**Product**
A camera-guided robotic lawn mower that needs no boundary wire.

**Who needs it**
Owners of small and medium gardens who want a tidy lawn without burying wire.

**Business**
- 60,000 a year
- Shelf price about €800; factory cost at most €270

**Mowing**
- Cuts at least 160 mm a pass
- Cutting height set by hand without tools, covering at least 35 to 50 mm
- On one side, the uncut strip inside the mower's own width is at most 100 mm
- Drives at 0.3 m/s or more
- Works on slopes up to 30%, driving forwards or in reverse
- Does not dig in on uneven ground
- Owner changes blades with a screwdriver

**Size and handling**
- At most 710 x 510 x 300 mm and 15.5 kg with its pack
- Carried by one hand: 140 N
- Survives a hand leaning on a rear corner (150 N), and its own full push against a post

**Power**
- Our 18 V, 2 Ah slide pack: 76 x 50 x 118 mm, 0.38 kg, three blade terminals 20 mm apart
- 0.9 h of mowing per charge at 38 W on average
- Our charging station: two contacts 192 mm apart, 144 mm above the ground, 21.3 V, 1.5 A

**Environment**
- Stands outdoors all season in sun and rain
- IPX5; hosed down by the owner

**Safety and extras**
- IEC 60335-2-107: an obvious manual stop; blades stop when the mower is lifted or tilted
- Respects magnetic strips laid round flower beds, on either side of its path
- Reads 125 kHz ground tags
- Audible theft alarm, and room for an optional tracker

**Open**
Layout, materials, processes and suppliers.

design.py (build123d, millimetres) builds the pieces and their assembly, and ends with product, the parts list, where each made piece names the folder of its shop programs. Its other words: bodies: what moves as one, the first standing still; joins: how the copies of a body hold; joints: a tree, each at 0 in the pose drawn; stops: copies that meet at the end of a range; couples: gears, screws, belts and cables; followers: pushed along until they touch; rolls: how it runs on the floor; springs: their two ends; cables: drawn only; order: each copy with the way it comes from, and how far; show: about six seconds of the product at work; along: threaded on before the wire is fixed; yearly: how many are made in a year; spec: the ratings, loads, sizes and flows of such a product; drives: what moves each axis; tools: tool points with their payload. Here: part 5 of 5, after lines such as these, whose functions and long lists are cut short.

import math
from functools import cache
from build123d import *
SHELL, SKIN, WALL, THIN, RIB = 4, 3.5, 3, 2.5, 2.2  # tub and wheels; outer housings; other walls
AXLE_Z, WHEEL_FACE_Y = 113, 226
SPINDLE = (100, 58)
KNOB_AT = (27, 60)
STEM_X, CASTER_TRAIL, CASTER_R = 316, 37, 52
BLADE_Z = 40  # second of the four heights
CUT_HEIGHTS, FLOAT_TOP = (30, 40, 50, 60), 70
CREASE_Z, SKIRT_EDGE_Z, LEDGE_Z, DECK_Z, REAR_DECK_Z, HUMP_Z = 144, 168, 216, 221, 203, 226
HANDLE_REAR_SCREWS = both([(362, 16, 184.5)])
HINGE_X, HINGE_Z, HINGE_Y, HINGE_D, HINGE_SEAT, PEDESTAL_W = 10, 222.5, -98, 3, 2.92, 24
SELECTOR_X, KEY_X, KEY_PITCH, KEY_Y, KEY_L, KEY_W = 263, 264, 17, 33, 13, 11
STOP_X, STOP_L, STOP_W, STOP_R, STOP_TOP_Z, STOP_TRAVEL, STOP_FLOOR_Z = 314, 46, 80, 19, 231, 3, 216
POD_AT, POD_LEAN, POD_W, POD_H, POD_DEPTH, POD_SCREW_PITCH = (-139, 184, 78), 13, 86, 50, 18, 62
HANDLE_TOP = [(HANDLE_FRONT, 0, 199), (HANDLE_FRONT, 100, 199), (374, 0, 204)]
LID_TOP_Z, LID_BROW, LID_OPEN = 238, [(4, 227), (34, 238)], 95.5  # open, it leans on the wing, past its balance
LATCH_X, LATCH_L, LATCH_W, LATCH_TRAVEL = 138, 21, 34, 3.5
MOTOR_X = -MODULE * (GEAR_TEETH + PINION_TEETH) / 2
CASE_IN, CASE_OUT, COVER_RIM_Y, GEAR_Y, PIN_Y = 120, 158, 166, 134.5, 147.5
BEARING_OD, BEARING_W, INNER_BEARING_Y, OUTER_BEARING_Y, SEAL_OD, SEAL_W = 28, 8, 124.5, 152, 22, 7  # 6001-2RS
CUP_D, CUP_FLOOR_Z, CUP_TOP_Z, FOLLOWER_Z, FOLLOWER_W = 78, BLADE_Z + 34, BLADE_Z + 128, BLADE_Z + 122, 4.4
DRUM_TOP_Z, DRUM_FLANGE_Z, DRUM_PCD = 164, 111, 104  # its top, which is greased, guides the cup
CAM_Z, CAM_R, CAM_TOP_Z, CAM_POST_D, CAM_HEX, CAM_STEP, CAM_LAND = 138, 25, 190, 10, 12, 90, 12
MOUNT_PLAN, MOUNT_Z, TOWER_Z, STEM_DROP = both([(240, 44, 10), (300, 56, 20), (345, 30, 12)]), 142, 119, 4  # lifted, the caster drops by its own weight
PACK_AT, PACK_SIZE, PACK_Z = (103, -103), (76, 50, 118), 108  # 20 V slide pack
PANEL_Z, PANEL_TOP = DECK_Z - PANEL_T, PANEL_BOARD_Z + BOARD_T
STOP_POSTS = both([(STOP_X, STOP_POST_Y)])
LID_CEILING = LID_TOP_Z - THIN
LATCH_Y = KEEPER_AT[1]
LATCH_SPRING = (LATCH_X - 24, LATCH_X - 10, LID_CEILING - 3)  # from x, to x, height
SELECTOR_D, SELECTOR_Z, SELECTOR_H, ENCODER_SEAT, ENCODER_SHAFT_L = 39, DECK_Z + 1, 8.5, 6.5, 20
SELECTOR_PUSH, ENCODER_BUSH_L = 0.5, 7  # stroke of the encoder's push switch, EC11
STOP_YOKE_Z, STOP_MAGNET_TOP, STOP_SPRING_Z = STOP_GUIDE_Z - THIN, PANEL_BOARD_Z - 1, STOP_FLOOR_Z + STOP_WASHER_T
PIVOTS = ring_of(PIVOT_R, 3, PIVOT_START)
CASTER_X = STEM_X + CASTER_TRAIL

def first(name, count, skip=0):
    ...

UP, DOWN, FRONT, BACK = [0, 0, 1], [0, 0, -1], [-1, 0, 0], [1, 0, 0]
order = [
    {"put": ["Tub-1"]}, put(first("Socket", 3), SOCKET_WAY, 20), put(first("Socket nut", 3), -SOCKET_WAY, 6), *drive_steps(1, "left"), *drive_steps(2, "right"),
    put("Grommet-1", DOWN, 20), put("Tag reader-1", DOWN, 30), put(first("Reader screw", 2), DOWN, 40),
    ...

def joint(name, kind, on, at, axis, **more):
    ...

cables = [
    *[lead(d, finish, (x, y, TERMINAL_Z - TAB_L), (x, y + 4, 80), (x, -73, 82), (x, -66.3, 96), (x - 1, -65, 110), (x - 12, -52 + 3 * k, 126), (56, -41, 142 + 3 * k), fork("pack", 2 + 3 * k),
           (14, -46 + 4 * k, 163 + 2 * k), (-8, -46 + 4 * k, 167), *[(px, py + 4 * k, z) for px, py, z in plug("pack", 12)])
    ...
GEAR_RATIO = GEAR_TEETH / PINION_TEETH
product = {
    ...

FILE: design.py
    "joins": [
        *[[f"{a}-{n}", f"{b}-{n}", how] for n in (1, 2) for a, b, how in (("Tyre", "Wheel", "overmould"), ("Wheel cap", "Wheel", "snap"), ("Wheel hub", "Wheel", "press"), ("Gear pin", "Wheel shaft", "press"), ("Shaft seal", "Gear cover", "press"), ("Caster spacer", "Caster wheel half", "press"))],
        *[[terminal, "Pack holder-1", "glue"] for terminal in first("Pack terminal", 3)],  # potted in epoxy
        *[[f"{a}-{k}", f"{b}-{(k + 1) // 2}", "press"] for k in (1, 2, 3, 4) for a, b in (("Bearing inner ring", "Wheel shaft"), ("Dowel", "Gear case"))],
        *[[insert, "Disc-1", "press"] for insert in first("Insert", 3)],  # knurled, and melted in
        *[[bush, "Caster mount-1", "press"] for bush in first("Stem bush", 2)],
        ["Spindle seal-1", "Motor cup-1", "press"], ["Caster stem-1", "Caster fork-1", "press"], ["Hinge pin-1", "Upper housing-1", "press"],
        ["Selector-1", "Encoder shaft-1", "press"], ["Sounder-1", "Alarm hatch-1", "glue"], ["Caster wheel half-1", "Caster wheel half-2", "weld"],
        ["Nose cover-1", "Nose-1", "snap"], ["Stem clip-1", "Caster stem-1", "snap"], ["Axle clip-1", "Caster axle-1", "snap"],
        ["Magnet-1", "Caster stem-1", "glue"], ["Magnet-2", "Stop yoke-1", "glue"], ["Camera window-1", "Nose-1", "glue"], ["Lens glass-1", "Camera window-1", "glue"],
        *[[keypad, "Upper housing-1", "glue"] for keypad in first("Keypad", 2)], ["Vent-1", "Upper housing-1", "glue"], ["Bay seal-1", "Pack holder-1", "glue"],
        ["Panel overlay-1", "Upper housing-1", "glue"], ["Display window-1", "Upper housing-1", "glue"], ["Heat sink-1", "Vision processor-1", "glue"],
        ["Display-1", "Panel board-1", "solder"], ["Encoder-1", "Panel board-1", "solder"], ["Vision processor-1", "Vision board-1", "solder"], ["Tilt sensor-1", "Main board-1", "solder"],
    ],
    "joints": [
        *[joint(f"{name} wheel", "hinge", "frame", (0, s * OUTER_BEARING_Y, AXLE_Z), (0, -1, 0)) for s, name in ((-1, "left"), (1, "right"))],
        *[joint(f"{name} motor", "hinge", "frame", (MOTOR_X, s * CASE_IN, AXLE_Z), (0, -1, 0)) for s, name in ((-1, "left"), (1, "right"))],
        joint("height knob", "hinge", "frame", (*KNOB_AT, DECK_Z), UP, range=[CAM_STEP * (h - BLADE_Z) / 10 for h in (CUT_HEIGHTS[0], CUT_HEIGHTS[-1])], holds_by=["Knob O-ring-1", "Height knob-1"]),
        joint("deck", "slide", "frame", (*SPINDLE, DRUM_FLANGE_Z), UP, range=[CUT_HEIGHTS[0] - BLADE_Z, FLOAT_TOP - BLADE_Z]),
        joint("spindle", "hinge", "deck", (*SPINDLE, CUP_FLOOR_Z + 20), UP),
        *[joint(f"blade {n}", "hinge", "spindle", (SPINDLE[0] + x, SPINDLE[1] + y, BLADE_Z), UP) for n, (x, y) in enumerate(PIVOTS, 1)],
        joint("caster swivel", "turn-slide", "frame", (STEM_X, 0, MOUNT_Z), UP, range=[-STEM_DROP, 0], lifted=True, holds_by="load"),
        joint("caster roll", "hinge", "caster swivel", (CASTER_X, 0, CASTER_R), (0, -1, 0)),
        joint("lid", "hinge", "frame", (HINGE_X, HINGE_Y, HINGE_Z), (0, -1, 0), range=[0, LID_OPEN], after={"latch": LATCH_TRAVEL}),
        joint("latch", "slide", "lid", (LATCH_X, LATCH_Y, LID_CEILING), FRONT, range=[0, LATCH_TRAVEL]),
        joint("pack", "slide", "frame", (*PACK_AT, PACK_Z), UP, range=[0, 130], comes_out=True, lifts_off=True, after={"lid": LID_OPEN}),
        joint("stop key", "slide", "frame", (STOP_X, 0, STOP_FLOOR_Z), DOWN, range=[0, STOP_TRAVEL]),
        joint("selector", "turn-slide", "frame", (SELECTOR_X, 0, PANEL_TOP + ENCODER_SEAT), DOWN, range=[0, SELECTOR_PUSH], holds_by=["Encoder-1", "Encoder shaft-1"]),  # turned to choose, pressed to confirm
    ],
    "stops": [{"joint": "pack", "at": 0, "between": ["Battery pack-1", "Pack holder-1"]}, {"joint": "lid", "at": LID_OPEN, "between": ["Battery lid-1", "Left wing-1"]}],
    "couples": [{"follows": f"{name} motor", "drive": f"{name} wheel", "ratio": -GEAR_RATIO, "between": [f"Pinion-{n}", f"Wheel gear-{n}"]} for n, name in ((1, "left"), (2, "right"))],
    "followers": [{"joint": "deck", "between": ["Motor cup-1", "Height cam-1"], "toward": -1}],
    "springs": [*[{"copy": f"Stop spring-{n}", "from": ["frame", [x, y, STOP_SPRING_Z]], "to": ["stop key", [x, y, STOP_TOP_Z - THIN]]} for n, (x, y) in enumerate(STOP_POSTS, 1)],
                {"copy": "Latch spring-1", "from": ["lid", [LATCH_SPRING[0], LATCH_Y, LATCH_SPRING[2]]], "to": ["latch", [LATCH_SPRING[1], LATCH_Y, LATCH_SPRING[2]]]}],
    "drives": [*[{"joint": f"{name} wheel", "by": [f"Gearmotor-{n}", f"Gearmotor shaft-{n}"], "rated": 3.3, "peak": 6, "speed": 180} for n, name in ((1, "left"), (2, "right"))],
               {"joint": "spindle", "by": ["Cutter motor-1", "Cutter rotor-1"], "rated": 0.25, "peak": 0.38, "speed": 16800}],
    "tools": [{"on": "Disc-1", "at": [*SPINDLE, BLADE_Z], "payload_kg": 0}],
    "rolls": {"along": FRONT, "wheels": [["left wheel", "Tyre-1"], ["right wheel", "Tyre-2"], ["caster roll", "Caster wheel half-1"]]},
    "cables": cables,
    "order": order,
    "show": [{"move": {"height knob": 180}, "seconds": 1}, {"move": {"height knob": -90}, "seconds": 1}, {"move": {"selector.turn": 90}, "seconds": 0.5}, {"move": {"selector.slide": SELECTOR_PUSH}, "seconds": 0.3}, {"move": {"selector.slide": 0}, "seconds": 0.3},
             {"move": {"roll": 700, "spindle": 3600}, "seconds": 3, "steady": True}, {"move": {"stop key": STOP_TRAVEL}, "seconds": 0.5}, {"move": {"stop key": 0}, "seconds": 0.5}],
    "spec": {"size": [638, 460, 265], "grams": 13900, "volts": 18, "watts": 38, "run_hours": 0.9, "ip": 5,
             "loads": [{"on": "Handle frame-1", "newtons": 140, "way": UP, "at": [HANDLE_REAR_SCREWS[0][0], 0, HANDLE_TOP[2][2]]},  # its whole weight on the handle
                       {"on": "Right shoulder-1", "newtons": 150, "way": DOWN, "at": [340, 135, 136]},  # a hand that leans on the rear corner until the mower tips
                       {"on": "Pod-2", "newtons": 106, "way": BACK, "at": [POD_AT[0] - POD_DEPTH, POD_AT[1], POD_AT[2]]}]},  # both drives at their peak against a post
}
